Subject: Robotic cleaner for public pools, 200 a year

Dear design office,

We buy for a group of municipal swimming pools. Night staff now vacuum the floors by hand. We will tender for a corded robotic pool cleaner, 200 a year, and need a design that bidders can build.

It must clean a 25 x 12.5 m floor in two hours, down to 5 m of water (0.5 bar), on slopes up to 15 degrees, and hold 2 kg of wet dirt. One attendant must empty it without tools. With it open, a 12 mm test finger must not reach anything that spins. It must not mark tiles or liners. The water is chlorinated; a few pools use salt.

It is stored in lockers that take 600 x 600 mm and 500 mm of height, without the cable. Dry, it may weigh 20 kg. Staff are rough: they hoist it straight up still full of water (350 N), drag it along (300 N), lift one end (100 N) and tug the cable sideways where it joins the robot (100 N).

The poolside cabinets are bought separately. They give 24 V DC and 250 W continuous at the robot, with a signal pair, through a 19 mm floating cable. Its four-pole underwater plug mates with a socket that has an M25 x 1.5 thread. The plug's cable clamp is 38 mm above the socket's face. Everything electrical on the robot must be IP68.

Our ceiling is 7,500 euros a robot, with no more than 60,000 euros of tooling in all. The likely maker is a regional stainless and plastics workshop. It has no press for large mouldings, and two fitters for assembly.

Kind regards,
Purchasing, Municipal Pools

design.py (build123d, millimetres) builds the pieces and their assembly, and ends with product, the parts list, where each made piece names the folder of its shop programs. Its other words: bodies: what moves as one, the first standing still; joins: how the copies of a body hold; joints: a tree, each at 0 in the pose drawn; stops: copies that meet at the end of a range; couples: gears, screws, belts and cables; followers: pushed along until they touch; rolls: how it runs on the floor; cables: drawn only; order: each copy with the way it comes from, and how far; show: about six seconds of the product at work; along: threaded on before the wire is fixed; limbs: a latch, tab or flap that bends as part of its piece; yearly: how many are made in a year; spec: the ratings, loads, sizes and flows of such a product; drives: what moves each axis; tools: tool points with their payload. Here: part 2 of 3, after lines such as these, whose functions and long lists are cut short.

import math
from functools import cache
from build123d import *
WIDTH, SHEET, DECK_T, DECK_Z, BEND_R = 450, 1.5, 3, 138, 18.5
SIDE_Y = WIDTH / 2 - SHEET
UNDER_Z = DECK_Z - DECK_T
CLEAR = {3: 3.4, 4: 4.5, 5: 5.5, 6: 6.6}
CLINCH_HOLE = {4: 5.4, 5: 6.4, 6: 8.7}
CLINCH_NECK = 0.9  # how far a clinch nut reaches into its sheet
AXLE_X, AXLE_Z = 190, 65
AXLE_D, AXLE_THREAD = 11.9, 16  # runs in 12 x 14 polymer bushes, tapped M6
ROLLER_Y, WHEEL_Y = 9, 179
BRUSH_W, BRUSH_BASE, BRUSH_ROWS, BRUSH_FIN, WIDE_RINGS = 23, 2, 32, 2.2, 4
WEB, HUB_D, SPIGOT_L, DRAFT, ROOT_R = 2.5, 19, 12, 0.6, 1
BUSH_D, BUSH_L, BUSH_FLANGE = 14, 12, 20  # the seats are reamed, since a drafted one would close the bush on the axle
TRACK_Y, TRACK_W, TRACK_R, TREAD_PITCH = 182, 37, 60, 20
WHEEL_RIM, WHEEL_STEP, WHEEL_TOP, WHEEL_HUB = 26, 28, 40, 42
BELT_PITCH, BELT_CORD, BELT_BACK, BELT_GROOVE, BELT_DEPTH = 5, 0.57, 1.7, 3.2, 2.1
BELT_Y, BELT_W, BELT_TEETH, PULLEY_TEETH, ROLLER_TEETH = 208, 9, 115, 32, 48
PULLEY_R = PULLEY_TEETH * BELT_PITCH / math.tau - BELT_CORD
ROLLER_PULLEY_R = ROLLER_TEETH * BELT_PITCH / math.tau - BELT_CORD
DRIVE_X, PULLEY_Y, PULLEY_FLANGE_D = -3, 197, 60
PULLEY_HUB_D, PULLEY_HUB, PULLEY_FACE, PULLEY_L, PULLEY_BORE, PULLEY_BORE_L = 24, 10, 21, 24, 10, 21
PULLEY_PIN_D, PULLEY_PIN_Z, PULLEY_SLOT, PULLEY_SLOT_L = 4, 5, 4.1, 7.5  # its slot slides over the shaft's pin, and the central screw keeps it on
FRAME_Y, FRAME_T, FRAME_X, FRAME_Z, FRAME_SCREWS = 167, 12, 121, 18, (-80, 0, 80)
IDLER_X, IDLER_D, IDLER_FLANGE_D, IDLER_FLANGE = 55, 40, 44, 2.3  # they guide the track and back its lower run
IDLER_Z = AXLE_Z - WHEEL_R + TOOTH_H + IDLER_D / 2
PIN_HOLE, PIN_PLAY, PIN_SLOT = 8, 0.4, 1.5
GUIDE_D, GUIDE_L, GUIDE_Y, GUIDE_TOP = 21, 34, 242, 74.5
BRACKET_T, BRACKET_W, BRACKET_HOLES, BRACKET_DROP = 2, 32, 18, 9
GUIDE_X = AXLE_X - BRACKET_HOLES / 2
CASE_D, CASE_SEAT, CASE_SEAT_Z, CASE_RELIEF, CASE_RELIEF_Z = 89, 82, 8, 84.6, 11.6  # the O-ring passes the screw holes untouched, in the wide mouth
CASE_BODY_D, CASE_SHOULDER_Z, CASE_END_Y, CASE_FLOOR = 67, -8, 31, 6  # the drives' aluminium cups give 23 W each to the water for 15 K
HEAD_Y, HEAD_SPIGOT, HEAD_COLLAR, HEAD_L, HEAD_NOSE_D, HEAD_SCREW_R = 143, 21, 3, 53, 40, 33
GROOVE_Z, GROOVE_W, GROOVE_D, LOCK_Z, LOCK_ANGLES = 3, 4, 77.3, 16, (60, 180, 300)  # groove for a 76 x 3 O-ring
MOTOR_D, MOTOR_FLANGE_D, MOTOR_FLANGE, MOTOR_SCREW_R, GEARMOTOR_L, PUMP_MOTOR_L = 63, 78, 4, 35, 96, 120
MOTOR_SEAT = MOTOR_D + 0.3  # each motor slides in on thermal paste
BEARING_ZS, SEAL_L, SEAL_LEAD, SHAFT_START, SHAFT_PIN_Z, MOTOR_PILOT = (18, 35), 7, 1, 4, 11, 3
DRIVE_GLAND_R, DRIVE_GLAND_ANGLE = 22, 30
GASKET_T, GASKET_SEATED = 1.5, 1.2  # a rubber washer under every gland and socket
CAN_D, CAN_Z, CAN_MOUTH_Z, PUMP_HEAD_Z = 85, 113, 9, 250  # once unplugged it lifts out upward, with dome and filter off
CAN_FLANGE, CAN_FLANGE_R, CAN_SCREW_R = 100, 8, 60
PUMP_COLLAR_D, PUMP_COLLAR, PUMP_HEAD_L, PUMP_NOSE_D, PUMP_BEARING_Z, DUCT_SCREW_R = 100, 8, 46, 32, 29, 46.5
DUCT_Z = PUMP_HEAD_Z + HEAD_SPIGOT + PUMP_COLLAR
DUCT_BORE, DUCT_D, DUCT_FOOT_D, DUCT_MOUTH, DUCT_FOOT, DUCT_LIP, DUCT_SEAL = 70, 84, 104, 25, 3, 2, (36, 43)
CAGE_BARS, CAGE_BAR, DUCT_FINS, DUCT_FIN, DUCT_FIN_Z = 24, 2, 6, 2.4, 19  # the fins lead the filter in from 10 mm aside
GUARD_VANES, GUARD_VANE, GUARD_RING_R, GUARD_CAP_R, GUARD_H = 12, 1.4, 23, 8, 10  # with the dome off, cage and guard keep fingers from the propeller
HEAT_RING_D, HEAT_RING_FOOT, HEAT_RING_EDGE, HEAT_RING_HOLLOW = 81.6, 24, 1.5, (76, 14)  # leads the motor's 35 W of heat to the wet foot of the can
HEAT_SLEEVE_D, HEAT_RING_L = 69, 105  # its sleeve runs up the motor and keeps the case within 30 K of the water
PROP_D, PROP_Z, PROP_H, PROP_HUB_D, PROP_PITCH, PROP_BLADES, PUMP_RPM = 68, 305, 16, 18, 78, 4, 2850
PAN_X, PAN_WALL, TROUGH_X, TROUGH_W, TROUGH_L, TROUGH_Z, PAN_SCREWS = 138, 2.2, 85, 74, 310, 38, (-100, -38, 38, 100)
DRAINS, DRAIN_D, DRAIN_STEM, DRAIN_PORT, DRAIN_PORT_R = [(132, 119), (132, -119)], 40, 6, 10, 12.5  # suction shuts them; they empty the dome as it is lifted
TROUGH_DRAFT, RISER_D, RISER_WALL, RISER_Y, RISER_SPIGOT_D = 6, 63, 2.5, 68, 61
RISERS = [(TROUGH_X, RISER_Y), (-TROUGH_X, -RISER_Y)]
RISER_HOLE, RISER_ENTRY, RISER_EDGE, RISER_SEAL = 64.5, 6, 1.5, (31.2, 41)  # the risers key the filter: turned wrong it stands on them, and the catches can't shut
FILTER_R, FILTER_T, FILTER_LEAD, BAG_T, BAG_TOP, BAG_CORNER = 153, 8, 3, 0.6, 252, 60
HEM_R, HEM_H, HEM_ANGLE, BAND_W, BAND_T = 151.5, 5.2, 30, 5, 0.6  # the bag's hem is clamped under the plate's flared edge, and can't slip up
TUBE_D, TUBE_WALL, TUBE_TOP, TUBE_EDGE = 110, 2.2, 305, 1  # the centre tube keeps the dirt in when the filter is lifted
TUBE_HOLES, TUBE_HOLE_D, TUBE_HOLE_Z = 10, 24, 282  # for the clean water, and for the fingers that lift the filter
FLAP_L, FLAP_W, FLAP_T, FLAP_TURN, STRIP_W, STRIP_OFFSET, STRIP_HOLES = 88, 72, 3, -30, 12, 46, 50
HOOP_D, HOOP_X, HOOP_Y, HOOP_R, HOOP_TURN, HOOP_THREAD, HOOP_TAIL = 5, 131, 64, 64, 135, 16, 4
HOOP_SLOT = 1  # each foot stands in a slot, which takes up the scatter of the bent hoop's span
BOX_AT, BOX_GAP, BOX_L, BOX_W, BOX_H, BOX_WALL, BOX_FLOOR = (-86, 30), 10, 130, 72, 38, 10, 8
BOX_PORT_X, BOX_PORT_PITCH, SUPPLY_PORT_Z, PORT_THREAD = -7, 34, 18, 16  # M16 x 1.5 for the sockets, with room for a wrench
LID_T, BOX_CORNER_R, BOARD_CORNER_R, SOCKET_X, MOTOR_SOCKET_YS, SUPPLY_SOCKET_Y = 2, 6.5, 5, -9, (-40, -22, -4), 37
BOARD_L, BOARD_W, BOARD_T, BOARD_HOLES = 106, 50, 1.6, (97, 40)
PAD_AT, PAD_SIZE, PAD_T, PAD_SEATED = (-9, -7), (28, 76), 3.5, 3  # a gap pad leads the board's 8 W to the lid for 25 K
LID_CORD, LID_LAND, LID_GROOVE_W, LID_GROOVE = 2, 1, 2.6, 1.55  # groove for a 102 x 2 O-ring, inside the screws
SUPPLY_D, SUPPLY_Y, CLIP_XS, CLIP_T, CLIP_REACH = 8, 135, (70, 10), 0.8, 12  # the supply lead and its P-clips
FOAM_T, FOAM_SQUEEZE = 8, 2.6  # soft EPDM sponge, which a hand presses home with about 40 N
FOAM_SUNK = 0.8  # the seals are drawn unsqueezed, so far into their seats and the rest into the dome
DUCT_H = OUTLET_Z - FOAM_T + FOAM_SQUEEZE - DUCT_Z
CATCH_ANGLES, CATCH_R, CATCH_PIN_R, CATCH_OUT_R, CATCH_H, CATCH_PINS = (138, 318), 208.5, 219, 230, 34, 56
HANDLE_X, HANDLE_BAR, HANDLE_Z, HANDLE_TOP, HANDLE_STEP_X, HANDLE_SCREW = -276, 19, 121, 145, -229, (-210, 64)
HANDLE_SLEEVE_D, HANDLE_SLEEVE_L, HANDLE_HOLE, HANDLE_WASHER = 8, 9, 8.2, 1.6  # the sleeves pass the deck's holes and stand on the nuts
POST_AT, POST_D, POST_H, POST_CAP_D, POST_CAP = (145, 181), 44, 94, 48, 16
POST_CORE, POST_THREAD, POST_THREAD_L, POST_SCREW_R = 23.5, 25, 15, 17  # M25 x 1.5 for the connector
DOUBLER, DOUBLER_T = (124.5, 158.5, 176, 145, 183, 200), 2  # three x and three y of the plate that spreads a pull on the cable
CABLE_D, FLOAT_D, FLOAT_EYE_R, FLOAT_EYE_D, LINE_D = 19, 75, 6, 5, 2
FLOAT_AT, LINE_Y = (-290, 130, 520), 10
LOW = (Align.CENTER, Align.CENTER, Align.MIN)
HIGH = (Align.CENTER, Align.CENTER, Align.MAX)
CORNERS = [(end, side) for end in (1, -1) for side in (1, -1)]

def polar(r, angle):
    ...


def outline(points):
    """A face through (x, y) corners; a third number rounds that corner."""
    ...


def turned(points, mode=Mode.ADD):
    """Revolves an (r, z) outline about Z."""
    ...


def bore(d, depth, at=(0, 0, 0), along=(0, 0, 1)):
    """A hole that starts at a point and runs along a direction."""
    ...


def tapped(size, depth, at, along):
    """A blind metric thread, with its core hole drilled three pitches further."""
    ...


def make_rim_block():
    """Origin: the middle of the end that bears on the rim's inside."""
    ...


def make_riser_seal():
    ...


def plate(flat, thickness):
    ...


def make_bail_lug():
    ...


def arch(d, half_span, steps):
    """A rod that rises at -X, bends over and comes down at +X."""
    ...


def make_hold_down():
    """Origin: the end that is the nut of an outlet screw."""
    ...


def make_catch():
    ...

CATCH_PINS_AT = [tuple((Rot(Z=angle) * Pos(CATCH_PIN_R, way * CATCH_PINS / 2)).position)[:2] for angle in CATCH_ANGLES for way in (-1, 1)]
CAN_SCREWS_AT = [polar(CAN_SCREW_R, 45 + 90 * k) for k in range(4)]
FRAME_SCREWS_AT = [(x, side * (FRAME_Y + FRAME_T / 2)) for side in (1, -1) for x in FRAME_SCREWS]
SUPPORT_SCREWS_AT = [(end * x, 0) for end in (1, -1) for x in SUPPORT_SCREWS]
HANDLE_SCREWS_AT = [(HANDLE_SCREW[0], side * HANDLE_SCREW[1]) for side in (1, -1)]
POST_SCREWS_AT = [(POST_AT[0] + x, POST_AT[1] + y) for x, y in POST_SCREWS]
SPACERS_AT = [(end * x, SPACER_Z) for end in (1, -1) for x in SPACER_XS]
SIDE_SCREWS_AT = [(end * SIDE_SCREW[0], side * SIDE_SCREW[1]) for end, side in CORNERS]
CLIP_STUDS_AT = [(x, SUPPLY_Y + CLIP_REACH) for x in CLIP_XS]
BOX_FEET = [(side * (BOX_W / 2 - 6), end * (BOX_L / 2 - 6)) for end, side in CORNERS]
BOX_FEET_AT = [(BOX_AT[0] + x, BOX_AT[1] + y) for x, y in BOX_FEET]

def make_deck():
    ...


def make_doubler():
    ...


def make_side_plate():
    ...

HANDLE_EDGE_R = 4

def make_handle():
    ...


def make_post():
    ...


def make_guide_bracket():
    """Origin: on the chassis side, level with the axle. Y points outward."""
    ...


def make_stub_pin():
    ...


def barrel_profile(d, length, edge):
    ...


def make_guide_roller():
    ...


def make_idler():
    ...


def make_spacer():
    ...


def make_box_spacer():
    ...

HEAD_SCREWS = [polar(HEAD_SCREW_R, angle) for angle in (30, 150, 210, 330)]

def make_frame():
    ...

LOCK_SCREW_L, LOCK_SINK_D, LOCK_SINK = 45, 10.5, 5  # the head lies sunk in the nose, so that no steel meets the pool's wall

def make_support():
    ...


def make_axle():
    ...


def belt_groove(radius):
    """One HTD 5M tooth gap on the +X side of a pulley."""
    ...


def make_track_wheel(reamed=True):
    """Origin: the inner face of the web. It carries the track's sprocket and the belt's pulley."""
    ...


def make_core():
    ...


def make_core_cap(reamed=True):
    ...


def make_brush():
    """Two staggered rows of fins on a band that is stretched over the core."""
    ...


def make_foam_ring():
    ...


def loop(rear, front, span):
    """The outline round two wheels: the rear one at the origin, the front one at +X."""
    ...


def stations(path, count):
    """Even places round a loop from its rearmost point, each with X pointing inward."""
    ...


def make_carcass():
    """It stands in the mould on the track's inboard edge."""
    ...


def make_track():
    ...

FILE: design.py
def make_belt():
    span = AXLE_X + DRIVE_X
    ring = lambda more: loop(ROLLER_PULLEY_R + more, PULLEY_R + more, span)
    with BuildPart() as part:
        with BuildSketch():
            add(Face(ring(BELT_BACK), [ring(0)]))
            with Locations([place * Pos(BELT_CORD + 0.5, 0) for place in stations(ring(BELT_CORD), BELT_TEETH)]):
                Circle(1.4)
        extrude(amount=BELT_W / 2, both=True)
    return part.part


# ---------------------------------------------------------------- drive units and pump
SHAFT_D, SHAFT_SEAT_D, SHAFT_SLIP_D, SHAFT_COLLAR_D, SHAFT_SOCKET = 12, 12.01, 11.97, 15, 15  # k5 seats for the 6001 bearings
SHAFT_END = PULLEY_Y + PULLEY_BORE_L - HEAD_Y
SHAFT_TIP_D, SHAFT_CONE, SHAFT_THREAD = PULLEY_BORE - 0.05, 3, 8.5  # the seal's lip passes the cross hole untouched, and climbs a cone
MOTOR_SCREWS = [polar(MOTOR_SCREW_R, 15 + 90 * k) for k in range(4)]
DUCT_SCREWS = [polar(DUCT_SCREW_R, angle + 60) for angle in LOCK_ANGLES]
SPIGOT_D, PILOT_SPIGOT_D, BEARING_PRESS = CASE_SEAT - 0.4, CASE_RELIEF - 0.3, 0.09


def pulley_profile():
    hub, flange = PULLEY_HUB_D / 2, PULLEY_FLANGE_D / 2
    return [(hub - 0.5, 0), (hub, 0.5), (hub, PULLEY_HUB), (PULLEY_R, PULLEY_HUB), (PULLEY_R, PULLEY_FACE), (flange, PULLEY_FACE), (flange, PULLEY_L - 1), (flange - 1, PULLEY_L)]


def make_pulley():
    with BuildPart() as part:
        r, eye = PULLEY_BORE / 2, CLEAR[4] / 2
        turned([(r + 1, 0), *pulley_profile(), (eye, PULLEY_L), (eye, PULLEY_BORE_L), (r, PULLEY_BORE_L), (r, 1)])
        with BuildSketch(Plane.XY.offset(PULLEY_HUB)):
            with PolarLocations(0, PULLEY_TEETH, 180 / PULLEY_TEETH):
                add(belt_groove(PULLEY_R))
        extrude(amount=PULLEY_FACE - PULLEY_HUB, mode=Mode.SUBTRACT)
        Box(2 * PULLEY_HUB_D, PULLEY_SLOT, PULLEY_SLOT_L, align=LOW, mode=Mode.SUBTRACT)
    return part.part


def shaft_profile():
    r, seat, collar = SHAFT_SLIP_D / 2, SHAFT_SEAT_D / 2, SHAFT_COLLAR_D / 2
    (first, second), tip, cone = BEARING_ZS, SHAFT_TIP_D / 2, HEAD_L - SEAL_LEAD
    return [(r - 0.5, SHAFT_START), (r, SHAFT_START + 0.5), (r, first - 1), (seat, first - 1), (seat, first + 8), (collar, first + 8), (collar, second), (seat, second),
            (seat, second + 8), (r, second + 8), (r, cone), (tip, cone + SHAFT_CONE), (tip, SHAFT_END - 0.5), (tip - 0.5, SHAFT_END)]


def make_drive_shaft():
    """Origin: the gearmotor's flange face."""
    with BuildPart() as part:
        turned([(0, SHAFT_START), *shaft_profile(), (0, SHAFT_END)])
        bore(8, SHAFT_SOCKET, (0, 0, SHAFT_START))
        tapped(4, SHAFT_THREAD, (0, 0, SHAFT_END), (0, 0, -1))
        for d, z in ((3, SHAFT_PIN_Z), (PULLEY_PIN_D, PULLEY_Y + PULLEY_PIN_Z - HEAD_Y)):
            bore(d, 2 * SHAFT_D, (-SHAFT_D, 0, z), (1, 0, 0))
    return part.part


def head_profile(collar_d, collar, nose_d, length):
    """The outside of a casing's head, without its O-ring groove."""
    r, pilot, top = SPIGOT_D / 2, PILOT_SPIGOT_D / 2, HEAD_SPIGOT + collar
    return [(r - 0.6, 0), (r, 1.5), (r, CASE_SEAT_Z + 0.5), (pilot, CASE_RELIEF_Z + 0.5), (pilot, HEAD_SPIGOT), (collar_d / 2, HEAD_SPIGOT),
            (collar_d / 2, top - 0.5), (collar_d / 2 - 0.5, top), (nose_d / 2, top), (nose_d / 2, length - 1), (nose_d / 2 - 1, length)]


def head_bore(bearing_d, bearing_start, bearing_end, way_d, seal_d, length):
    """Full size for the motor's pilot and the sleeve, tight for the bearings. The seal goes in last, from outside, and the water presses it on its shoulder."""
    r, seat, lead = bearing_d / 2, (bearing_d - BEARING_PRESS) / 2, length - SEAL_LEAD
    return [(r + 0.5, 0), (r, 0.5), (r, bearing_start - 1), (seat, bearing_start), (seat, bearing_end), (way_d / 2, bearing_end),
            (way_d / 2, lead - SEAL_L), (seal_d / 2, lead - SEAL_L), (seal_d / 2, lead), (seal_d / 2 + 0.4, length)]


# Seats for two 6001 bearings and a 12 x 24 x 7 seal, and for a 608 bearing and an 8 x 19 x 7 seal
DRIVE_HEAD = head_profile(CASE_D, HEAD_COLLAR, HEAD_NOSE_D, HEAD_L), head_bore(28, BEARING_ZS[0], BEARING_ZS[1] + 8, 21, 24, HEAD_L)
PUMP_HEAD = head_profile(PUMP_COLLAR_D, PUMP_COLLAR, PUMP_NOSE_D, PUMP_HEAD_L), head_bore(22, PUMP_BEARING_Z, PUMP_BEARING_Z + 7, 16, 19, PUMP_HEAD_L)
LOCK_DEPTH, MOTOR_THREAD, HEAD_THREAD = 11.5, 7.5, 13.5
# Sleeves between the motors' pilots and the bearings, which cannot then creep out of the acetal: bore, outside, length
DRIVE_SLEEVE, PUMP_SLEEVE = (24, 27.8, BEARING_ZS[0] - MOTOR_PILOT - 0.2), (18, 21.8, PUMP_BEARING_Z - MOTOR_PILOT - 0.2)
SLEEVE_Z, SLEEVE_EDGE, SLEEVE_WINDOW = MOTOR_PILOT + 0.1, 0.4, 5  # the shaft's pin goes in through the window


def sleeve(inner, outer, length, edge):
    turned([(inner / 2, 0), *barrel_profile(outer, length, edge), (inner / 2, length)])


def make_drive_sleeve():
    with BuildPart() as part:
        sleeve(*DRIVE_SLEEVE, SLEEVE_EDGE)
        bore(SLEEVE_WINDOW, 40, (-20, 0, SHAFT_PIN_Z - SLEEVE_Z), (1, 0, 0))
    return part.part


def make_pump_sleeve():
    with BuildPart() as part:
        sleeve(*PUMP_SLEEVE, SLEEVE_EDGE)
    return part.part


def heat_ring_profile():
    r, foot = HEAT_SLEEVE_D / 2, HEAT_RING_FOOT
    return [*barrel_profile(HEAT_RING_D, foot, HEAT_RING_EDGE), (r, foot + 3), (r, HEAT_RING_L - 0.5), (r - 0.5, HEAT_RING_L)]


def make_heat_ring():
    """Bedded in the can on epoxy."""
    r, (hollow, depth) = MOTOR_SEAT / 2, HEAT_RING_HOLLOW
    with BuildPart() as part:
        turned([(r, 0), *heat_ring_profile(), (r + 1, HEAT_RING_L), (r, HEAT_RING_L - 1)])
        bore(hollow, depth)
    return part.part


def casing_head(outside, inside):
    turned([*outside, *reversed(inside)])
    turned([(GROOVE_D / 2, GROOVE_Z), (CASE_D / 2, GROOVE_Z), (CASE_D / 2, GROOVE_Z + GROOVE_W), (GROOVE_D / 2, GROOVE_Z + GROOVE_W)], Mode.SUBTRACT)
    for x, y in MOTOR_SCREWS:
        tapped(3, MOTOR_THREAD, (x, y, 0), (0, 0, 1))
    for angle in LOCK_ANGLES:
        tapped(4, LOCK_DEPTH, (*polar(PILOT_SPIGOT_D / 2, angle), LOCK_Z), (*polar(-1, angle), 0))


def make_drive_head():
    with BuildPart() as part:
        casing_head(*DRIVE_HEAD)
        for x, y in HEAD_SCREWS:
            tapped(5, HEAD_THREAD, (x, y, HEAD_SPIGOT + HEAD_COLLAR), (0, 0, -1))
    return part.part


def make_pump_head():
    with BuildPart() as part:
        casing_head(*PUMP_HEAD)
        for x, y in DUCT_SCREWS:
            bore(3, PUMP_COLLAR, (x, y, HEAD_SPIGOT))
    return part.part


CASE_START, CAN_START = CASE_END_Y - HEAD_Y, CAN_Z + SHEET - PUMP_HEAD_Z
CASE_MOUTH = [(CASE_RELIEF / 2 + 0.5, HEAD_SPIGOT), (CASE_RELIEF / 2, HEAD_SPIGOT - 0.5), (CASE_RELIEF / 2, CASE_RELIEF_Z), (CASE_SEAT / 2, CASE_SEAT_Z)]


def lock_holes():
    for angle in LOCK_ANGLES:
        bore(CLEAR[4], 10, (*polar(CASE_SEAT / 2 - 2, angle), LOCK_Z), (*polar(1, angle), 0))


def casing_outside():
    r, body = CASE_D / 2, CASE_BODY_D / 2
    return [(body - 1, CASE_START), (body, CASE_START + 1), (body, CASE_SHOULDER_Z - 5), (r, CASE_SHOULDER_Z - 1.5), (r, HEAD_SPIGOT)]


def casing_inside():
    r = MOTOR_SEAT / 2
    return [*CASE_MOUTH, (CASE_SEAT / 2, CASE_SHOULDER_Z), (r + 1, CASE_SHOULDER_Z), (r, CASE_SHOULDER_Z - 1), (r, CASE_START + CASE_FLOOR)]


def make_drive_casing():
    with BuildPart() as part:
        turned([(0, CASE_START), *casing_outside(), *casing_inside(), (0, CASE_START + CASE_FLOOR)])
        bore(12, CASE_FLOOR, (*polar(DRIVE_GLAND_R, DRIVE_GLAND_ANGLE), CASE_START))  # M12 x 1.5 for the gland
        lock_holes()
    return part.part


def can_outside():
    return [(CAN_D / 2, CAN_START), (CAN_D / 2, CAN_MOUTH_Z - 3), (CASE_D / 2, CAN_MOUTH_Z), (CASE_D / 2, HEAD_SPIGOT)]


def make_pump_can():
    with BuildPart() as part:
        turned([*can_outside(), *CASE_MOUTH, (CASE_SEAT / 2, CAN_START)])
        lock_holes()
    return part.part


def can_bottom_flat():
    with BuildSketch() as flat:
        Circle(CAN_D / 2)
        Circle(6.15, mode=Mode.SUBTRACT)
    return flat.sketch


def make_can_bottom():
    return plate(can_bottom_flat(), SHEET)


def can_flange_flat():
    with BuildSketch() as flat:
        RectangleRounded(CAN_FLANGE, CAN_FLANGE, CAN_FLANGE_R)
        Circle(CAN_D / 2 + 0.15, mode=Mode.SUBTRACT)
        with Locations(CAN_SCREWS_AT):
            Circle(CLEAR[4] / 2, mode=Mode.SUBTRACT)
    return flat.sketch


def make_can_flange():
    return plate(can_flange_flat(), SHEET)


def blades(points, thickness, count, start=0):
    """Flat radial blades with this (r, z) outline."""
    blade = extrude(Plane.XZ * outline(points), thickness / 2, both=True, mode=Mode.PRIVATE)
    with PolarLocations(0, count, start):
        add(blade)


def make_duct():
    """A bell-mouthed ring round the propeller, on a cage, under a guard of straightening vanes; its top meets the dome's seal."""
    r, out, foot, lip = DUCT_BORE / 2, DUCT_D / 2, DUCT_FOOT_D / 2, PUMP_COLLAR_D / 2 + 0.2
    low = PROP_Z + PROP_H + 1.5 - DUCT_Z
    top, cap = low + GUARD_H, GUARD_CAP_R
    with BuildPart() as part:
        turned([(r + 1, 0), (lip, 0), (lip, 0.5 - DUCT_LIP), (lip + 0.5, -DUCT_LIP), (foot, -DUCT_LIP), (foot, DUCT_FOOT), (r + 1, DUCT_FOOT)])
        turned([(r, DUCT_MOUTH, 4), (out, DUCT_MOUTH), (out, DUCT_MOUTH + 3), (r + 3, DUCT_MOUTH + 7), (r + 3, DUCT_H - 6), (out, DUCT_H - 2), (out, DUCT_H), (r, DUCT_H)])
        blades([(r + 2, 1), (out - 1, 1), (out - 1, DUCT_MOUTH + 2), (r + 2, DUCT_MOUTH + 2)], CAGE_BAR, CAGE_BARS)
        blades([(r + 2, 1), (foot - 0.1, 1), (foot - 0.1, DUCT_FIN_Z), (out - 0.1, DUCT_H - 1), (r + 2, DUCT_H - 1)], DUCT_FIN, DUCT_FINS, 180 / DUCT_FINS)
        blades([(cap - 1, low), (r + 0.5, low), (r + 0.5, DUCT_H), (r - 4, top), (cap - 1, top)], GUARD_VANE, GUARD_VANES)
        turned([(GUARD_RING_R - GUARD_VANE / 2, low), (GUARD_RING_R + GUARD_VANE / 2, low), (GUARD_RING_R + GUARD_VANE / 2, top), (GUARD_RING_R - GUARD_VANE / 2, top)])
        turned([(cap - 2, low), (cap, low), (cap, top), (0, top), (0, top - 2), (cap - 2, top - 2)])
        for x, y in DUCT_SCREWS:
            bore(CLEAR[3], DUCT_FOOT, (x, y, 0))
    return part.part


PROP_FLAT = 2.1
BLADE_Z, BLADE_BLUNT = 1, 0.7  # the blades end short of both faces of the hub, and are cut back to edges over 1 thick


def make_propeller():
    rise = PROP_H - 2 * BLADE_Z
    twist = 360 * rise / PROP_PITCH
    with BuildSketch() as blade:
        add(outline([(6, -1.6), (PROP_D / 2 + 1, -4.2), (PROP_D / 2 + 1, 4.2), (6, 1.6)]))
        Circle(PROP_D / 2, mode=Mode.INTERSECT)
    with BuildPart() as blunted:
        add(Pos(Z=BLADE_Z) * Solid.extrude_linear_with_rotation(blade.face(), (0, 0, 0), (0, 0, rise), -twist))
        with Locations(Location(), Pos(Z=PROP_H) * Rot(Z=-twist) * Rot(X=180)), Locations((0, BLADE_BLUNT, 0)):
            Box(PROP_D, 10, 4, align=Align.MIN, mode=Mode.SUBTRACT)
    with BuildPart() as part:
        Cylinder(PROP_HUB_D / 2, PROP_H, align=LOW)
        with PolarLocations(0, PROP_BLADES):
            add(blunted.part)
        with BuildSketch():
            Circle(3.1)
            split(bisect_by=Plane.YZ.offset(PROP_FLAT + 0.1), keep=Keep.BOTTOM)
        extrude(amount=PROP_H, mode=Mode.SUBTRACT)
    return part.part


# ---------------------------------------------------------------- suction plate, filter and control unit
PAN_SCREWS_AT = [(x, side * (FRAME_Y + FRAME_T / 2)) for side in (1, -1) for x in PAN_SCREWS]
LID_SCREWS = [*[(way * (BOX_W / 2 - 3.2), y) for way in (1, -1) for y in (-38, 0, 38)], *[(0, way * (BOX_L / 2 - 3.2)) for way in (1, -1)]]
BOARD_SCREWS = [(side * BOARD_HOLES[1] / 2, end * BOARD_HOLES[0] / 2) for end, side in CORNERS]
BOX_PORTS = [(BOX_PORT_X, k * BOX_PORT_PITCH) for k in (-1, 0, 1)]
TROUGH_HOLE = RISER_SPIGOT_D + 0.2


def pan_form(inset, margin=0):
    """The suction plate filled from below: inset 0 is its top, PAN_WALL its underside."""
    wall = inset * math.tan(math.radians(45 - TROUGH_DRAFT / 2))
    with BuildPart(mode=Mode.PRIVATE) as form:
        with Locations((0, 0, FRAME_Z - inset)):
            Box(2 * (PAN_X + margin), 2 * (FRAME_Y + FRAME_T + margin), 10, align=HIGH)
        with BuildSketch(Plane.XY.offset(FRAME_Z - inset)):
            with GridLocations(2 * TROUGH_X, 0, 2, 1):
                RectangleRounded(TROUGH_W - 2 * wall, TROUGH_L - 2 * wall, 16 - wall)
        extrude(amount=TROUGH_Z - FRAME_Z, taper=TROUGH_DRAFT)
        fillet(form.edges().group_by(Axis.Z)[-1], 4 - inset)
        top = form.faces().filter_by(Plane.XY).sort_by_distance((0, 0, FRAME_Z))[0]
        fillet([edge for root in top.inner_wires() for edge in root.edges()], 2 + inset)
    return form.part


def make_suction_plate():
    with BuildPart() as part:
        add(pan_form(0))
        add(pan_form(PAN_WALL, 5), mode=Mode.SUBTRACT)
        for d, places in ((TROUGH_HOLE, RISERS), (CLEAR[4], PAN_SCREWS_AT)):
            for x, y in places:
                bore(d, TROUGH_Z + 1, (x, y, 0))
    return part.part


FILTER_Z = DECK_Z + FOAM_T - FOAM_SQUEEZE
RISER_L = FILTER_Z + RISER_ENTRY - TROUGH_Z
FLAPS = [Pos(*at, FILTER_Z + FILTER_T) * Rot(Z=FLAP_TURN + 180 * k) for k, at in enumerate(RISERS)]
HOOP_Z, TUBE_Z = FILTER_Z - HOOP_TAIL, DECK_Z + SHEET  # the centre tube stands on the pump's flange
HOOPS = [Rot(Z=HOOP_TURN) * Pos(0, side * HOOP_Y, HOOP_Z) for side in (1, -1)]
STRIP_SCREWS = [(-STRIP_OFFSET, way * STRIP_HOLES / 2) for way in (1, -1)]
STRIP_SCREWS_AT = [tuple((flap * Pos(*at)).position)[:2] for flap in FLAPS for at in STRIP_SCREWS]
HOOP_FEET = [tuple((hoop * Pos(end * HOOP_X, 0)).position)[:2] for end in (1, -1) for hoop in HOOPS]
HEM_TOP = HEM_H + (FILTER_R - HEM_R) / math.tan(math.radians(HEM_ANGLE))
FILTER_HOLES = [(TUBE_D + 0.2, [(0, 0)]), (RISER_HOLE, RISERS)]


def make_riser():
    """Origin: the shoulder that lies on the trough."""
    r, spigot, inside = RISER_D / 2, RISER_SPIGOT_D / 2, RISER_D / 2 - RISER_WALL
    with BuildPart() as part:
        turned([(inside, -PAN_WALL), (spigot - 0.4, -PAN_WALL), (spigot, 0.4 - PAN_WALL), (spigot, 0), (r, 0), (r, RISER_L - RISER_EDGE), (r - RISER_EDGE, RISER_L), (inside, RISER_L)])
    return part.part


def hoop_slots():
    with BuildSketch(mode=Mode.PRIVATE) as slots:
        with Locations(HOOP_FEET):
            SlotCenterToCenter(HOOP_SLOT, CLEAR[5], rotation=HOOP_TURN)
    return slots.sketch


def make_filter_plate():
    with BuildPart() as part:
        turned([(0, 0), (HEM_R, 0), (HEM_R, HEM_H), (FILTER_R, HEM_TOP), (FILTER_R, FILTER_T), (0, FILTER_T)])
        for d, places in [*FILTER_HOLES, (4, STRIP_SCREWS_AT)]:
            for x, y in places:
                bore(d, FILTER_T, (x, y, 0))
        extrude(hoop_slots(), FILTER_T, dir=(0, 0, 1), mode=Mode.SUBTRACT)
        chamfer(part.edges().filter_by(GeomType.CIRCLE).filter_by(lambda e: abs(e.radius - RISER_HOLE / 2) < 0.01).group_by(Axis.Z)[0], FILTER_LEAD)
    return part.part


def make_centre_tube():
    r, inside, length = TUBE_D / 2, TUBE_D / 2 - TUBE_WALL, TUBE_TOP - TUBE_Z
    with BuildPart() as part:
        turned([(inside + TUBE_EDGE, 0), (r, 0), (r, length), (inside, length), (inside, TUBE_EDGE)])
        for k in range(TUBE_HOLES):
            bore(TUBE_HOLE_D, TUBE_D, (0, 0, TUBE_HOLE_Z - TUBE_Z), (*polar(1, 360 * k / TUBE_HOLES), 0))
    return part.part


def flap_flat():
    """Origin: the middle of the inlet."""
    half, tail = FLAP_W / 2, FLAP_W / 2 - FLAP_L
    with BuildSketch() as flat:
        add(outline([(tail, -half, 3), (0, -half), (0, half), (tail, half, 3)]))
        Circle(half)
        with Locations(STRIP_SCREWS):
            Circle(CLEAR[4] / 2, mode=Mode.SUBTRACT)
    return flat.sketch


def make_flap():
    return plate(flap_flat(), FLAP_T)


def flap_strip_flat():
    with BuildSketch() as flat:
        RectangleRounded(STRIP_W, FLAP_W, 3)
        with GridLocations(0, STRIP_HOLES, 1, 2):
            Circle(CLEAR[4] / 2, mode=Mode.SUBTRACT)
    return flat.sketch


def make_flap_strip():
    return plate(flap_strip_flat(), SHEET)


def hoop_steps():
    leg = BAG_TOP - HOOP_D / 2 - HOOP_R - HOOP_Z
    return [leg, (90, HOOP_R), 2 * (HOOP_X - HOOP_R), (90, HOOP_R), leg]


def make_hoop():
    return arch(HOOP_D, HOOP_X, hoop_steps())


BAG_COLLAR_Z = 265
BAG_PINCH = 0.2  # the band clamps squeeze the mesh by this much


def bag_line(more, past=0):
    """The bag's section from its hem round the plate to its collar round the centre tube."""
    hem, wall, collar = HEM_R - BAG_PINCH + more, FILTER_R + more, TUBE_D / 2 - BAG_PINCH + more
    flare = more * math.tan(math.radians(HEM_ANGLE / 2))
    return [(hem, FILTER_Z - past), (hem, FILTER_Z + HEM_H - flare), (wall, FILTER_Z + HEM_TOP - flare), (wall, BAG_TOP + more, BAG_CORNER + more), (collar, BAG_TOP + more, 4 - more), (collar, BAG_COLLAR_Z + past)]


def make_filter_bag():
    # It is sewn from flat mesh; its seams are not drawn
    with BuildPart() as part:
        turned([*bag_line(0), *reversed(bag_line(BAG_T))])
    return part.part


BOX_ROOM = (BOX_W - 2 * BOX_WALL, BOX_L - 2 * BOX_WALL)
BOX_SEAT = BOX_H - PAD_SEATED - BOARD_T
BOX_RELIEFS = [(BOARD_W - 3, BOARD_HOLES[0] - 10), (BOARD_HOLES[1] - 9, BOARD_L - 2)]  # the board hangs parts down, on the ledge that these two leave


def round_room(more):
    """The outline of the box's room, moved outward."""
    with BuildSketch(mode=Mode.PRIVATE) as shape:
        RectangleRounded(BOX_ROOM[0] + 2 * more, BOX_ROOM[1] + 2 * more, BOX_CORNER_R + more)
    return shape.sketch


LID_THREAD, BOARD_THREAD, BOX_THREAD = 7.2, 7.2, 12.5
BOX_PORT_WALL = (BOX_L - BOX_RELIEFS[1][1]) / 2 + BOX_CORNER_R


def make_box():
    with BuildPart() as part:
        with BuildSketch():
            RectangleRounded(BOX_W, BOX_L, 4)
        extrude(amount=BOX_H)
        for size, z in ((BOX_ROOM, BOX_SEAT), *[(relief, BOX_FLOOR) for relief in BOX_RELIEFS]):
            with BuildSketch(Plane.XY.offset(z)):
                RectangleRounded(*size, BOX_CORNER_R)
            extrude(amount=BOX_H, mode=Mode.SUBTRACT)
        with BuildSketch(Plane.XY.offset(BOX_H)):
            add(round_room(LID_LAND + LID_GROOVE_W))
            add(round_room(LID_LAND), mode=Mode.SUBTRACT)
        extrude(amount=-LID_GROOVE, mode=Mode.SUBTRACT)
        for x, y in BOX_PORTS:
            bore(PORT_THREAD, BOX_FLOOR, (x, y, 0))
        bore(PORT_THREAD, BOX_PORT_WALL, (BOX_PORT_X, BOX_L / 2, SUPPLY_PORT_Z), (0, -1, 0))
        for size, depth, places, z in ((3, LID_THREAD, LID_SCREWS, BOX_H), (3, BOARD_THREAD, BOARD_SCREWS, BOX_SEAT), (5, BOX_THREAD, BOX_FEET, BOX_H)):
            for x, y in places:
                tapped(size, depth, (x, y, z), (0, 0, -1))
    return part.part

def box_lid_flat():
    with BuildSketch() as flat:
        RectangleRounded(BOX_W, BOX_L, 4)
        for d, places in ((CLEAR[3], LID_SCREWS), (CLEAR[5], BOX_FEET)):
            with Locations(places):
                Circle(d / 2, mode=Mode.SUBTRACT)
    return flat.sketch


def make_box_lid():
    return plate(box_lid_flat(), LID_T)


def make_board():
    with BuildPart() as part:
        with BuildSketch():
            RectangleRounded(BOARD_W, BOARD_L, BOARD_CORNER_R)
            with Locations(BOARD_SCREWS):
                Circle(1.6, mode=Mode.SUBTRACT)
        extrude(amount=BOARD_T)
    return part.part


# ---------------------------------------------------------------- bought parts
LEAD_D, GLAND_H = 6, 22
PORT_NECK, PORT_H, ELBOW_Z, ELBOW_L, STRAIGHT_L, PLUG_GRIP = 9, 13, 25, 26, 36, 10  # M12 power connectors, IEC 61076-2-111


def hexagon(across, z0, z1, mode=Mode.ADD):
    extrude(Pos(Z=z0) * Face(Wire.make_polygon([polar(across / math.sqrt(3), 60 * k) for k in range(6)])), z1 - z0, dir=(0, 0, 1), mode=mode)


@cache
def screw(kind, d, length):
    """Origin: under the head."""
    head, height, key = {"button": {4: (7.6, 2.2, 2.5), 5: (9.5, 2.75, 3), 6: (10.5, 3.3, 4)}, "cap": {3: (5.5, 3, 2.5), 5: (8.5, 5, 4)},
                         "pan": {3: (5.6, 2.4, 0)}, "tapping": {4.2: (8, 3.5, 0)}}[kind][d]
    r, top = d / 2, head / 2
    tip = [(0.1 * d, -length), (r, 0.8 * d - length)] if kind == "tapping" else [(0.38 * d, -length), (r, 0.12 * d - length)]
    crown = {"button": [(top, 0.15 * height), (0.9 * top, 0.4 * height), (0.45 * top, height)], "cap": [(top, 0.9 * height), (0.9 * top, height)]}.get(kind, [(top, 0.5 * height), (0.6 * top, height)])
    with BuildPart() as part:
        turned([(0, -length), *tip, (r, 0), (top, 0), *crown, (0, height)])
        if key:
            hexagon(key, 0.45 * height, height, Mode.SUBTRACT)
        else:
            with Locations((0, 0, height)), PolarLocations(0, 2, 0, 180):
                Box(0.5 * head, 0.12 * head, 0.6 * height, align=HIGH, mode=Mode.SUBTRACT)
    return part.part


@cache
def nut(d):
    across, body, height = {4: (7, 3.2, 5), 5: (8, 2.5, 2.5), 12: (18, 6, 6)}[d]
    with BuildPart() as part:
        hexagon(across, 0, body)
        Cylinder(0.47 * across, height, align=LOW)
        Hole(d / 2)
    return part.part


@cache
def ring(inner, outer, height):
    with BuildPart() as part:
        turned([(inner / 2, 0), (outer / 2, 0), (outer / 2, height), (inner / 2, height)])
    return part.part


def clinch_nut(d):
    body, height = {4: (7.9, 2), 5: (8.7, 2), 6: (11, 4)}[d]
    with BuildPart() as part:
        turned([(d / 2, -CLINCH_NECK), (CLINCH_HOLE[d] / 2, -CLINCH_NECK), (CLINCH_HOLE[d] / 2, 0), (body / 2, 0), (body / 2, height), (d / 2, height)])
    return part.part


def stud(d, length):
    with BuildPart() as part:
        turned([(0, 0), *barrel_profile(d, length, 0.3), (0, length)])
    return part.part


def spring_pin(d, length):
    """As it sits in a drilled hole; it is 0.3 to 0.5 larger when free."""
    with BuildPart() as part:
        sleeve(0.6 * d, d, length, 0.3)
        Box(d, 0.3, length, align=(Align.MIN, Align.CENTER, Align.MIN), mode=Mode.SUBTRACT)
    return part.part


def make_clip():
    """Origin: the stud's place on the underside of the deck."""
    r = SUPPLY_D / 2
    with BuildPart() as part:
        with BuildSketch(Plane.YZ):
            with Locations((-CLIP_REACH, -r - CLIP_T)):
                Circle(r + CLIP_T)
            with Locations((-CLIP_REACH, 0)):
                Rectangle(CLIP_REACH + 6, 2 * CLIP_T, align=(Align.MIN, Align.MAX))
            with Locations((-CLIP_REACH, -r - CLIP_T)):
                Circle(r, mode=Mode.SUBTRACT)
        extrude(amount=6, both=True)
        Hole(CLEAR[4] / 2)
    return part.part


def band_clamp(gripped):
    """A band with its lever on +X, round the bag where that lies on this radius."""
    r = gripped + BAG_T - BAG_PINCH
    with BuildPart() as part:
        Cylinder(r + BAND_T, BAND_W, align=LOW)
        with Locations((r + 2, 0, BAND_W / 2)):
            Box(6, 14, BAND_W)
            with Locations((1.5, 3, 0)):
                Box(2, 24, BAND_W - 1)
        Hole(r)
    return part.part


def make_drain_valve():
    """Origin: on the underside of the deck. Its stem is pulled through until the barb holds."""
    r, stem = DRAIN_D / 2, DRAIN_STEM / 2
    with BuildPart() as part:
        turned([(0, -3), (stem + 2, -3), (r, -0.8), (r, 0), (stem, 0), (stem, DECK_T), (stem + 0.7, DECK_T), (stem - 1, DECK_T + 4), (0, DECK_T + 4)])
    return part.part


def make_lid_ring():
    """Origin: the middle of the cord's plane."""
    path = round_room(LID_LAND + LID_CORD / 2 + 0.05).wire()
    with BuildPart() as part:
        with BuildSketch(Plane(path @ 0, z_dir=path % 0)):
            Circle(LID_CORD / 2)
        sweep(path=path)
    return part.part


def make_bush():
    """Origin: under the flange."""
    with BuildPart() as part:
        turned([(6.03, 1 - BUSH_L), (BUSH_D / 2 - 0.3, 1 - BUSH_L), (BUSH_D / 2 + 0.045, 1.6 - BUSH_L), (BUSH_D / 2 + 0.045, 0), (BUSH_FLANGE / 2, 0), (BUSH_FLANGE / 2, 1), (6.03, 1)])
    return part.part


def make_o_ring(inside, cord):
    with BuildPart() as part:
        Torus((inside + cord) / 2, cord / 2)
    return part.part


def lip_seal(shaft, outer):
    r, out = shaft / 2, outer / 2
    with BuildPart() as part:
        turned([(r, 0), (out + 0.1, 0), (out + 0.1, SEAL_L), (out - 1.5, SEAL_L), (out - 1.5, 2), (r + 2, 2), (r + 2, 6), (r + 0.6, 6), (r - 0.2, 5), (r + 0.6, 3), (r + 0.6, 1)])
    return part.part


def make_gland():
    """M12 x 1.5. Origin: under the hexagon."""
    with BuildPart() as part:
        turned([(0, -8), (6, -8), (6, 0), (5.6, 0), (5.6, 5.5), (8.35, 5.5), (8.35, GLAND_H - 5), (6, GLAND_H), (0, GLAND_H)])
        hexagon(15, 0, 3.5)
        Hole(LEAD_D / 2)
    return part.part


def make_port():
    """A keyed M12 socket with its M16 neck. Origin: under the hexagon."""
    neck = PORT_THREAD / 2
    with BuildPart() as part:
        turned([(0, -PORT_NECK), (neck, -PORT_NECK), (neck, 0), (6, 0), (6, PORT_H), (0, PORT_H)])
        hexagon(21, 0, 4)
    return part.part


def port_plug(lead, elbow):
    """Moulded on its lead, with a knurled coupling nut. Origin: that of its socket."""
    with BuildPart() as part:
        top = ELBOW_Z + 7 if elbow else STRAIGHT_L
        turned([(6, 5), (7.5, 5), (8, 5.5), (8, 17), (7, 17), (7, top - 2), (5.5, top), (0, top), (0, PORT_H), (6, PORT_H)])
        if elbow:
            with Locations((0, 0, ELBOW_Z)):
                Cone(6.5, 5, ELBOW_L, rotation=(0, 90, 0), align=LOW)
            bore(lead, PLUG_GRIP, (ELBOW_L, 0, ELBOW_Z), (-1, 0, 0))
        else:
            bore(lead, PLUG_GRIP, (0, 0, top), (0, 0, -1))
    return part.part


def make_pad():
    with BuildPart() as part:
        Box(*PAD_SIZE, PAD_T)
    return part.part


def motor_case(length, pilot):
    """Origin: the flange face. The terminal block is on the far end."""
    r, flange = MOTOR_D / 2, MOTOR_FLANGE_D / 2
    turned([(0, -length), (r - 2, -length), (r, 2 - length), (r, -MOTOR_FLANGE), (flange, -MOTOR_FLANGE), (flange, 0), (pilot / 2 - 0.02, 0), (pilot / 2 - 0.02, MOTOR_PILOT), (0, MOTOR_PILOT)])
    for x, y in MOTOR_SCREWS:
        bore(CLEAR[3], MOTOR_FLANGE, (x, y, -MOTOR_FLANGE))


def make_gearmotor():
    with BuildPart() as part:
        motor_case(GEARMOTOR_L, 28)
        turned([(MOTOR_D / 2 - 0.6, -37), (MOTOR_D, -37), (MOTOR_D, -36), (MOTOR_D / 2 - 0.6, -36)], Mode.SUBTRACT)
        with Locations((0, 0, -GEARMOTOR_L)):
            Cylinder(28, 3, align=HIGH)
        bore(8.1, 23, (0, 0, -20))
    return part.part


def make_gearmotor_output():
    with BuildPart() as part:
        turned([(0, -19.9), (3.99, -19.9), (3.99, 16.5), (3.5, 17), (0, 17)])
        bore(3, 10, (-5, 0, SHAFT_PIN_Z), (1, 0, 0))
    return part.part


def make_pump_motor():
    with BuildPart() as part:
        motor_case(PUMP_MOTOR_L, 22)
        with Locations((0, 0, -PUMP_MOTOR_L)):
            Box(18, 12, 4, align=HIGH)
        bore(44, PUMP_MOTOR_L - 24, (0, 0, 12 - PUMP_MOTOR_L))
        bore(8.1, PUMP_MOTOR_L, (0, 0, 3 - PUMP_MOTOR_L))
    return part.part


PROP_SEAT = PROP_Z - PUMP_HEAD_Z


def make_pump_rotor():
    """Armature and commutator on an 8 mm stainless shaft that steps to 6 mm with a flat, and ends in M4."""
    foot, top = -PUMP_MOTOR_L, PROP_SEAT + PROP_H - 0.5
    with BuildPart() as part:
        turned([(0, foot + 3.1), (4, foot + 3.1), (4, foot + 15), (11, foot + 15), (11, foot + 30), (21.5, foot + 34), (21.5, -19), (11, -15), (4, -15),
                (4, PROP_SEAT - 1.2), (3.7, PROP_SEAT), (3, PROP_SEAT), (3, top), (2, top), (2, top + 7.5), (0, top + 7.5)])
        with Locations((PROP_FLAT, 0, PROP_SEAT)):
            Box(3, 8, top - PROP_SEAT, align=(Align.MIN, Align.CENTER, Align.MIN), mode=Mode.SUBTRACT)
    return part.part


def make_socket():
    """Origin: the top of the cable post. The lead is potted in its back."""
    with BuildPart() as part:
        turned([(0, -12), (POST_THREAD / 2, -12), (POST_THREAD / 2, 0), (14, 0), (14, 16), (0, 16)])
        hexagon(33, 0, 4)
        bore(SUPPLY_D, 12, (0, 0, -12))
    return part.part


PLUG_H, SLEEVE_H = 38, 35


def make_plug():
    """Fluted coupling nut, back shell and saddle clamp."""
    with BuildPart() as part:
        turned([(14, 5), (17.5, 5), (18.5, 6), (18.5, 20), (17, 22), (15, 22), (15, PLUG_H), (12.5, PLUG_H), (12.5, 26), (4, 26), (4, 16), (14, 16)])
        with Locations((0, 0, 7)), PolarLocations(19.3, 18):
            Cylinder(1.6, 12, align=LOW, mode=Mode.SUBTRACT)
        with Locations((0, 0, PLUG_H - 4)), GridLocations(0, 34, 1, 2):
            Box(9, 8, 8)
            Cylinder(2.7, 14, rotation=(0, 90, 0))
    return part.part


def make_cable_sleeve():
    with BuildPart() as part:
        r, top = CABLE_D / 2, PLUG_H + SLEEVE_H
        turned([(r, 26), (12.5, 26), (12.5, PLUG_H + 6), (11.3, top - 4), (12.2, top - 3), (12.2, top), (r, top)])
    return part.part


FLOAT_EYE_Z = 2 - FLOAT_D / 2 - FLOAT_EYE_R


def make_float():
    with BuildPart() as part:
        Sphere(FLOAT_D / 2)
        with Locations((0, 0, FLOAT_EYE_Z)):
            Torus(FLOAT_EYE_R, FLOAT_EYE_D / 2, rotation=(90, 0, 0))
    return part.part


def make_float_line():
    """Tied round the handle's bar and through the float's eye."""
    r, height = LINE_D / 2, HANDLE_TOP - HANDLE_Z
    bar = Vector(HANDLE_X + HANDLE_BAR / 2, LINE_Y, HANDLE_Z + height / 2)
    eye, loop_r = Vector(FLOAT_AT) + (0, 0, FLOAT_EYE_Z - FLOAT_EYE_R), FLOAT_EYE_D / 2 + r
    lower, upper = bar + (0, 0, height / 2 + 2 * LINE_D), eye - (0, 0, loop_r + 1.5 * LINE_D)
    with BuildPart() as part:
        with BuildSketch(Plane(bar, x_dir=(1, 0, 0), z_dir=(0, 1, 0))):
            RectangleRounded(HANDLE_BAR + 2 * LINE_D, height + 2 * LINE_D, HANDLE_EDGE_R + LINE_D)
            RectangleRounded(HANDLE_BAR, height, HANDLE_EDGE_R, mode=Mode.SUBTRACT)
        extrude(amount=r, both=True)
        chamfer(part.edges().filter_by(lambda e: abs(e.center().Y - LINE_Y) > r / 2), 0.3 * LINE_D)
        with Locations(eye):
            Torus(loop_r, r, rotation=(0, 90, 0))
        with Locations(lower, upper):
            Sphere(1.6 * LINE_D)
        add(Solid.make_cylinder(r, (upper - lower).length, Plane(lower, z_dir=upper - lower)))
    return part.part


# ---------------------------------------------------------------- places
def across(side, x, y, z, turn=0):
    """A place whose Z points outward across the robot; y counts from the middle."""
    return Pos(x, side * y, z) * Rot(-90 * side, 0, 0) * Rot(Z=turn)


def radial(angle, r, z):
    return Rot(Z=angle) * Pos(r, 0, z) * Rot(Y=90)


def on_z(places, z, turn=Location()):
    return [Pos(x, y, z) * turn for x, y in places]


FLIP = Rot(X=180)
DRIVES = [across(side, DRIVE_X, HEAD_Y, AXLE_Z) for side in (1, -1)]
PUMP = Pos(Z=PUMP_HEAD_Z)
HALVES = [across(side, end * AXLE_X, 0, AXLE_Z) for end, side in CORNERS]
IDLERS = [across(side, end * IDLER_X, 0, IDLER_Z) for end, side in CORNERS]
GUIDES = [Pos(end * GUIDE_X, side * GUIDE_Y, GUIDE_TOP) for end, side in CORNERS]
CATCHES = [Rot(Z=angle) * Pos(CATCH_PIN_R, -CATCH_PINS / 2, DECK_Z) for angle in CATCH_ANGLES]
BOX = Pos(*BOX_AT, UNDER_Z - BOX_GAP - LID_T - BOX_H)
BOARD = BOX * Pos(Z=BOX_SEAT + BOARD_T) * Rot(Y=180)
POST_TOP = Pos(*POST_AT, DECK_Z + POST_H)
SEATED, GASKET = Pos(Z=GASKET_SEATED), Pos(Z=-(GASKET_SEATED + GASKET_T) / 2)
GLANDS = [*[drive * Pos(*polar(DRIVE_GLAND_R, DRIVE_GLAND_ANGLE), CASE_START) * FLIP * SEATED for drive in DRIVES], Pos(Z=CAN_Z) * FLIP * SEATED]
MOTOR_PORTS = [BOX * Pos(x, y) * Rot(Z=-30) * FLIP * SEATED for x, y in BOX_PORTS]
SUPPLY_PORT = BOX * Pos(BOX_PORT_X, BOX_L / 2, SUPPLY_PORT_Z) * Rot(X=-90) * SEATED
BRUSH_YS = [*[ROLLER_Y + (k + 0.5) * BRUSH_W for k in range(WIDE_RINGS)], WHEEL_Y - BRUSH_W / 2]
FRAME_OUT = FRAME_Y + FRAME_T

if __name__ == "__main__":
    frame, support, axle, spacer, pin, idler = make_frame(), make_support(), make_axle(), make_spacer(), make_stub_pin(), make_idler()
    wheel, core, cap, bush, brush, foam = make_track_wheel(), make_core(), make_core_cap(), make_bush(), make_brush(), make_foam_ring()
    track, belt, pulley, shaft, head = make_track(), make_belt(), make_pulley(), make_drive_shaft(), make_drive_head()
    casing, carcass, gearmotor, output, o_ring = make_drive_casing(), make_carcass(), make_gearmotor(), make_gearmotor_output(), make_o_ring(76, 3)
    bracket, guide, block, catch, lug = make_guide_bracket(), make_guide_roller(), make_rim_block(), make_catch(), make_bail_lug()
    riser, flap, strip, hoop, riser_seal = make_riser(), make_flap(), make_flap_strip(), make_hoop(), make_riser_seal()
    side_plate, drive_sleeve, hold_down, clip, drain_valve = make_side_plate(), make_drive_sleeve(), make_hold_down(), make_clip(), make_drain_valve()
    m3, m4, m6, tapping = screw("cap", 3, 10), screw("button", 4, 10), screw("button", 6, 16), screw("tapping", 4.2, 19)
    nut4, nut5, nut6, stud4, stud5, drive_seal = clinch_nut(4), clinch_nut(5), clinch_nut(6), stud(4, 12), stud(5, 12), lip_seal(12, 24)
    shaft_pin, pulley_pin, washer, box_spacer = spring_pin(3, 12), spring_pin(PULLEY_PIN_D, PULLEY_HUB_D), ring(5.3, 10, 1), make_box_spacer()
    gland, port, elbow = make_gland(), make_port(), port_plug(LEAD_D, True)
    assembly = Compound(children=[
        Pos(Z=UNDER_Z) * make_deck(),  # Deck-1
        Pos(Z=UNDER_Z - DOUBLER_T) * make_doubler(),  # Post doubler-1
        *[Rot(Z=turn) * side_plate for turn in (0, 180)],  # Side plate
        *[place * nut4 for place in on_z(SIDE_SCREWS_AT, UNDER_Z - SHEET, FLIP)],  # Side nut
        *[place * screw("button", 4, 8) for place in on_z(SIDE_SCREWS_AT, DECK_Z)],  # Side screw
        *[across(side, end * (AXLE_X - BRACKET_HOLES), SIDE_Y, AXLE_Z) * FLIP * nut5 for end, side in CORNERS],  # Bracket nut
        *[place * nut6 for place in on_z(HANDLE_SCREWS_AT, UNDER_Z, FLIP)],  # Handle nut
        *[place * nut4 for place in on_z(CAN_SCREWS_AT, UNDER_Z, FLIP)],  # Pump nut
        *[place * stud4 for place in on_z(CLIP_STUDS_AT, DECK_Z, FLIP)],  # Clip stud
        *[place * clip for place in on_z(CLIP_STUDS_AT, UNDER_Z)],  # Cable clip
        *[place * nut(4) for place in on_z(CLIP_STUDS_AT, UNDER_Z - 2 * CLIP_T, FLIP)],  # Clip nut
        *[place * stud5 for place in on_z(CATCH_PINS_AT, UNDER_Z)],  # Catch stud
        *[place * drain_valve for place in on_z(DRAINS, UNDER_Z)],  # Drain valve
        Location() * make_handle(),  # Handle-1
        *[place * ring(6.3, HANDLE_SLEEVE_D, HANDLE_SLEEVE_L) for place in on_z(HANDLE_SCREWS_AT, UNDER_Z + CLINCH_NECK)],  # Handle sleeve
        *[place * ring(6.4, 12, HANDLE_WASHER) for place in on_z(HANDLE_SCREWS_AT, HANDLE_TOP)],  # Handle washer
        *[place * m6 for place in on_z(HANDLE_SCREWS_AT, HANDLE_TOP + HANDLE_WASHER)],  # Handle screw
        Pos(*FLOAT_AT) * make_float(),  # Float-1
        Location() * make_float_line(),  # Float line-1
        Pos(*POST_AT, DECK_Z) * make_post(),  # Cable post-1
        *[place * screw("button", 4, 16) for place in on_z(POST_SCREWS_AT, UNDER_Z - DOUBLER_T, FLIP)],  # Post screw
        POST_TOP * make_socket(),  # Cable socket-1
        POST_TOP * make_plug(),  # Cable plug-1
        POST_TOP * make_cable_sleeve(),  # Cable sleeve-1
        *[Pos(0, y, 0) * Rot(X=90) * frame for y in (FRAME_OUT, -FRAME_Y)],  # Inner frame
        *[place * tapping for place in on_z(FRAME_SCREWS_AT, DECK_Z)],  # Frame screw
        *[across(side, x, FRAME_OUT, z) * spacer for side in (1, -1) for x, z in SPACERS_AT],  # Spacer
        *[across(side, x, WIDTH / 2, z) * screw("button", 5, 60) for side in (1, -1) for x, z in SPACERS_AT],  # Spacer screw
        *[Rot(Z=turn) * Pos(AXLE_X, 0, AXLE_Z) * Rot(X=90) * support for turn in (0, 180)],  # Centre support
        *[place * tapping for place in on_z(SUPPORT_SCREWS_AT, DECK_Z)],  # Support screw
        *[radial(turn, AXLE_X + AXLE_D / 2 + LOCK_SCREW_L, AXLE_Z) * screw("button", 5, LOCK_SCREW_L) for turn in (0, 180)],  # Axle lock screw
        *[across(1, end * AXLE_X, 0, AXLE_Z) * axle for end in (1, -1)],  # Axle
        *[half * Pos(Z=WIDTH / 2 + BRACKET_T) * m6 for half in HALVES],  # Axle screw
        *[half * Pos(Z=WHEEL_Y) * wheel for half in HALVES],  # Track wheel
        *[half * Pos(Z=ROLLER_Y + WEB) * core for half in HALVES],  # Roller core
        *[half * Pos(Z=ROLLER_Y + WEB) * FLIP * cap for half in HALVES],  # Core cap
        *[half * Pos(Z=WHEEL_Y + WHEEL_HUB) * bush for half in HALVES],  # Wheel bush
        *[half * Pos(Z=ROLLER_Y) * FLIP * bush for half in HALVES],  # Cap bush
        *[half * Pos(Z=y) * brush for half in HALVES for y in BRUSH_YS],  # Brush
        *[half * Pos(Z=ROLLER_Y + WIDE_RINGS * BRUSH_W) * foam for half in HALVES],  # Foam ring
        *[across(side, -AXLE_X, TRACK_Y + TRACK_W / 2, AXLE_Z) * track for side in (1, -1)],  # Track
        *[across(side, -AXLE_X, TRACK_Y + TRACK_W / 2, AXLE_Z) * carcass for side in (1, -1)],  # Track carcass
        *[across(side, -AXLE_X, BELT_Y + BELT_W / 2, AXLE_Z) * belt for side in (1, -1)],  # Belt
        *[place * Pos(Z=FRAME_OUT + 1 + PIN_PLAY / 2) * idler for place in IDLERS],  # Idler
        *[place * Pos(Z=FRAME_OUT + 1) * pin for place in IDLERS],  # Idler pin
        *[place * Pos(Z=y) * washer for place in IDLERS for y in (FRAME_Y - 1, FRAME_OUT)],  # Idler washer
        *[place * Pos(Z=FRAME_Y - 1) * FLIP * screw("button", 5, 25) for place in IDLERS],  # Idler screw
        *[Pos(end * GUIDE_X, side * WIDTH / 2, AXLE_Z) * Rot(Z=90 - 90 * side) * bracket for end, side in CORNERS],  # Guide bracket
        *[across(side, end * (AXLE_X - BRACKET_HOLES), WIDTH / 2 + BRACKET_T, AXLE_Z) * screw("button", 5, 6) for end, side in CORNERS],  # Bracket screw
        *[place * FLIP * Pos(Z=PIN_PLAY) * guide for place in GUIDES],  # Guide roller
        *[place * FLIP * pin for place in GUIDES],  # Guide pin
        *[place * Pos(Z=BRACKET_T) * screw("button", 5, 12) for place in GUIDES],  # Guide screw
        *[drive * head for drive in DRIVES],  # Drive head
        *[drive * Pos(x, y, FRAME_OUT - HEAD_Y) * washer for drive in DRIVES for x, y in HEAD_SCREWS],  # Head washer
        *[drive * Pos(x, y, FRAME_OUT + 1 - HEAD_Y) * screw("cap", 5, 25) for drive in DRIVES for x, y in HEAD_SCREWS],  # Head screw
        *[drive * Pos(Z=SLEEVE_Z) * drive_sleeve for drive in DRIVES],  # Drive sleeve
        *[drive * gearmotor for drive in DRIVES],  # Gearmotor
        *[drive * output for drive in DRIVES],  # Gearmotor output
        *[unit * Pos(x, y, -MOTOR_FLANGE) * FLIP * m3 for unit in (*DRIVES, PUMP) for x, y in MOTOR_SCREWS],  # Motor screw
        *[drive * shaft for drive in DRIVES],  # Drive shaft
        *[drive * radial(0, -6, SHAFT_PIN_Z) * shaft_pin for drive in DRIVES],  # Shaft pin
        *[drive * Pos(Z=z) * ring(12, 17.1, 8) for drive in DRIVES for z in BEARING_ZS],  # Drive bearing inner
        *[drive * Pos(Z=z) * ring(17.7, 28, 8) for drive in DRIVES for z in BEARING_ZS],  # Drive bearing outer
        *[drive * Pos(Z=HEAD_L - SEAL_LEAD - SEAL_L) * drive_seal for drive in DRIVES],  # Drive seal
        *[unit * Pos(Z=GROOVE_Z + GROOVE_W / 2) * o_ring for unit in (*DRIVES, PUMP)],  # O ring
        *[drive * casing for drive in DRIVES],  # Drive casing
        *[unit * radial(angle, CASE_D / 2, LOCK_Z) * screw("button", 4, 12) for unit in (*DRIVES, PUMP) for angle in LOCK_ANGLES],  # Casing screw
        *[drive * Pos(Z=PULLEY_Y - HEAD_Y) * pulley for drive in DRIVES],  # Drive pulley
        *[drive * radial(0, -PULLEY_HUB_D / 2, PULLEY_Y + PULLEY_PIN_Z - HEAD_Y) * pulley_pin for drive in DRIVES],  # Pulley pin
        *[drive * Pos(Z=PULLEY_Y + PULLEY_L - HEAD_Y) * m4 for drive in DRIVES],  # Pulley screw
        *[place * gland for place in GLANDS],  # Motor gland
        *[place * GASKET * ring(12, 15, GASKET_T) for place in GLANDS],  # Gland washer
        Pos(Z=CAN_Z + SHEET) * nut(12),  # Gland nut-1
        PUMP * make_pump_head(),  # Pump head-1
        PUMP * Pos(Z=SLEEVE_Z) * make_pump_sleeve(),  # Pump sleeve-1
        PUMP * make_pump_motor(),  # Pump motor-1
        PUMP * make_pump_rotor(),  # Pump rotor-1
        PUMP * Pos(Z=PUMP_BEARING_Z) * ring(8, 12.5, 7),  # Pump bearing inner-1
        PUMP * Pos(Z=PUMP_BEARING_Z) * ring(13.1, 22, 7),  # Pump bearing outer-1
        PUMP * Pos(Z=PUMP_HEAD_L - SEAL_LEAD - SEAL_L) * lip_seal(8, 19),  # Pump seal-1
        PUMP * make_pump_can(),  # Pump can-1
        Pos(Z=CAN_Z) * make_can_bottom(),  # Can bottom-1
        Pos(Z=CAN_Z + SHEET) * make_heat_ring(),  # Heat ring-1
        Pos(Z=DECK_Z) * make_can_flange(),  # Can flange-1
        *[place * screw("button", 4, 8) for place in on_z(CAN_SCREWS_AT, DECK_Z + SHEET)],  # Pump screw
        Pos(Z=DUCT_Z) * make_duct(),  # Duct-1
        *[place * m3 for place in on_z(DUCT_SCREWS, DUCT_Z + DUCT_FOOT)],  # Duct screw
        Pos(Z=PROP_Z) * make_propeller(),  # Propeller-1
        Pos(Z=PROP_Z + PROP_H) * ring(4.3, 9, 0.8),  # Propeller washer-1
        Pos(Z=PROP_Z + PROP_H + 0.8) * nut(4),  # Propeller nut-1
        Location() * make_suction_plate(),  # Suction plate-1
        *[place * tapping for place in on_z(PAN_SCREWS_AT, FRAME_Z - PAN_WALL, FLIP)],  # Plate screw
        *[place * riser for place in on_z(RISERS, TROUGH_Z)],  # Riser
        *[place * riser_seal for place in on_z(RISERS, DECK_Z - FOAM_SUNK)],  # Riser seal
        BOX * make_box(),  # Control box-1
        *[place * box_spacer for place in on_z(BOX_FEET_AT, UNDER_Z - BOX_GAP)],  # Box spacer
        *[place * screw("button", 5, 25) for place in on_z(BOX_FEET_AT, DECK_Z)],  # Box screw
        BOARD * make_board(),  # Control board-1
        BOX * Pos(*PAD_AT, BOX_H - PAD_SEATED / 2) * make_pad(),  # Thermal pad-1
        *[BOX * place * screw("pan", 3, 8) for place in on_z(BOARD_SCREWS, BOX_SEAT + BOARD_T)],  # Board screw
        BOX * Pos(Z=BOX_H - LID_GROOVE / 2) * make_lid_ring(),  # Lid O ring-1
        BOX * Pos(Z=BOX_H) * make_box_lid(),  # Box lid-1
        *[BOX * place * screw("cap", 3, 8) for place in on_z(LID_SCREWS, BOX_H + LID_T)],  # Lid screw
        *[place * port for place in (*MOTOR_PORTS, SUPPLY_PORT)],  # Box socket
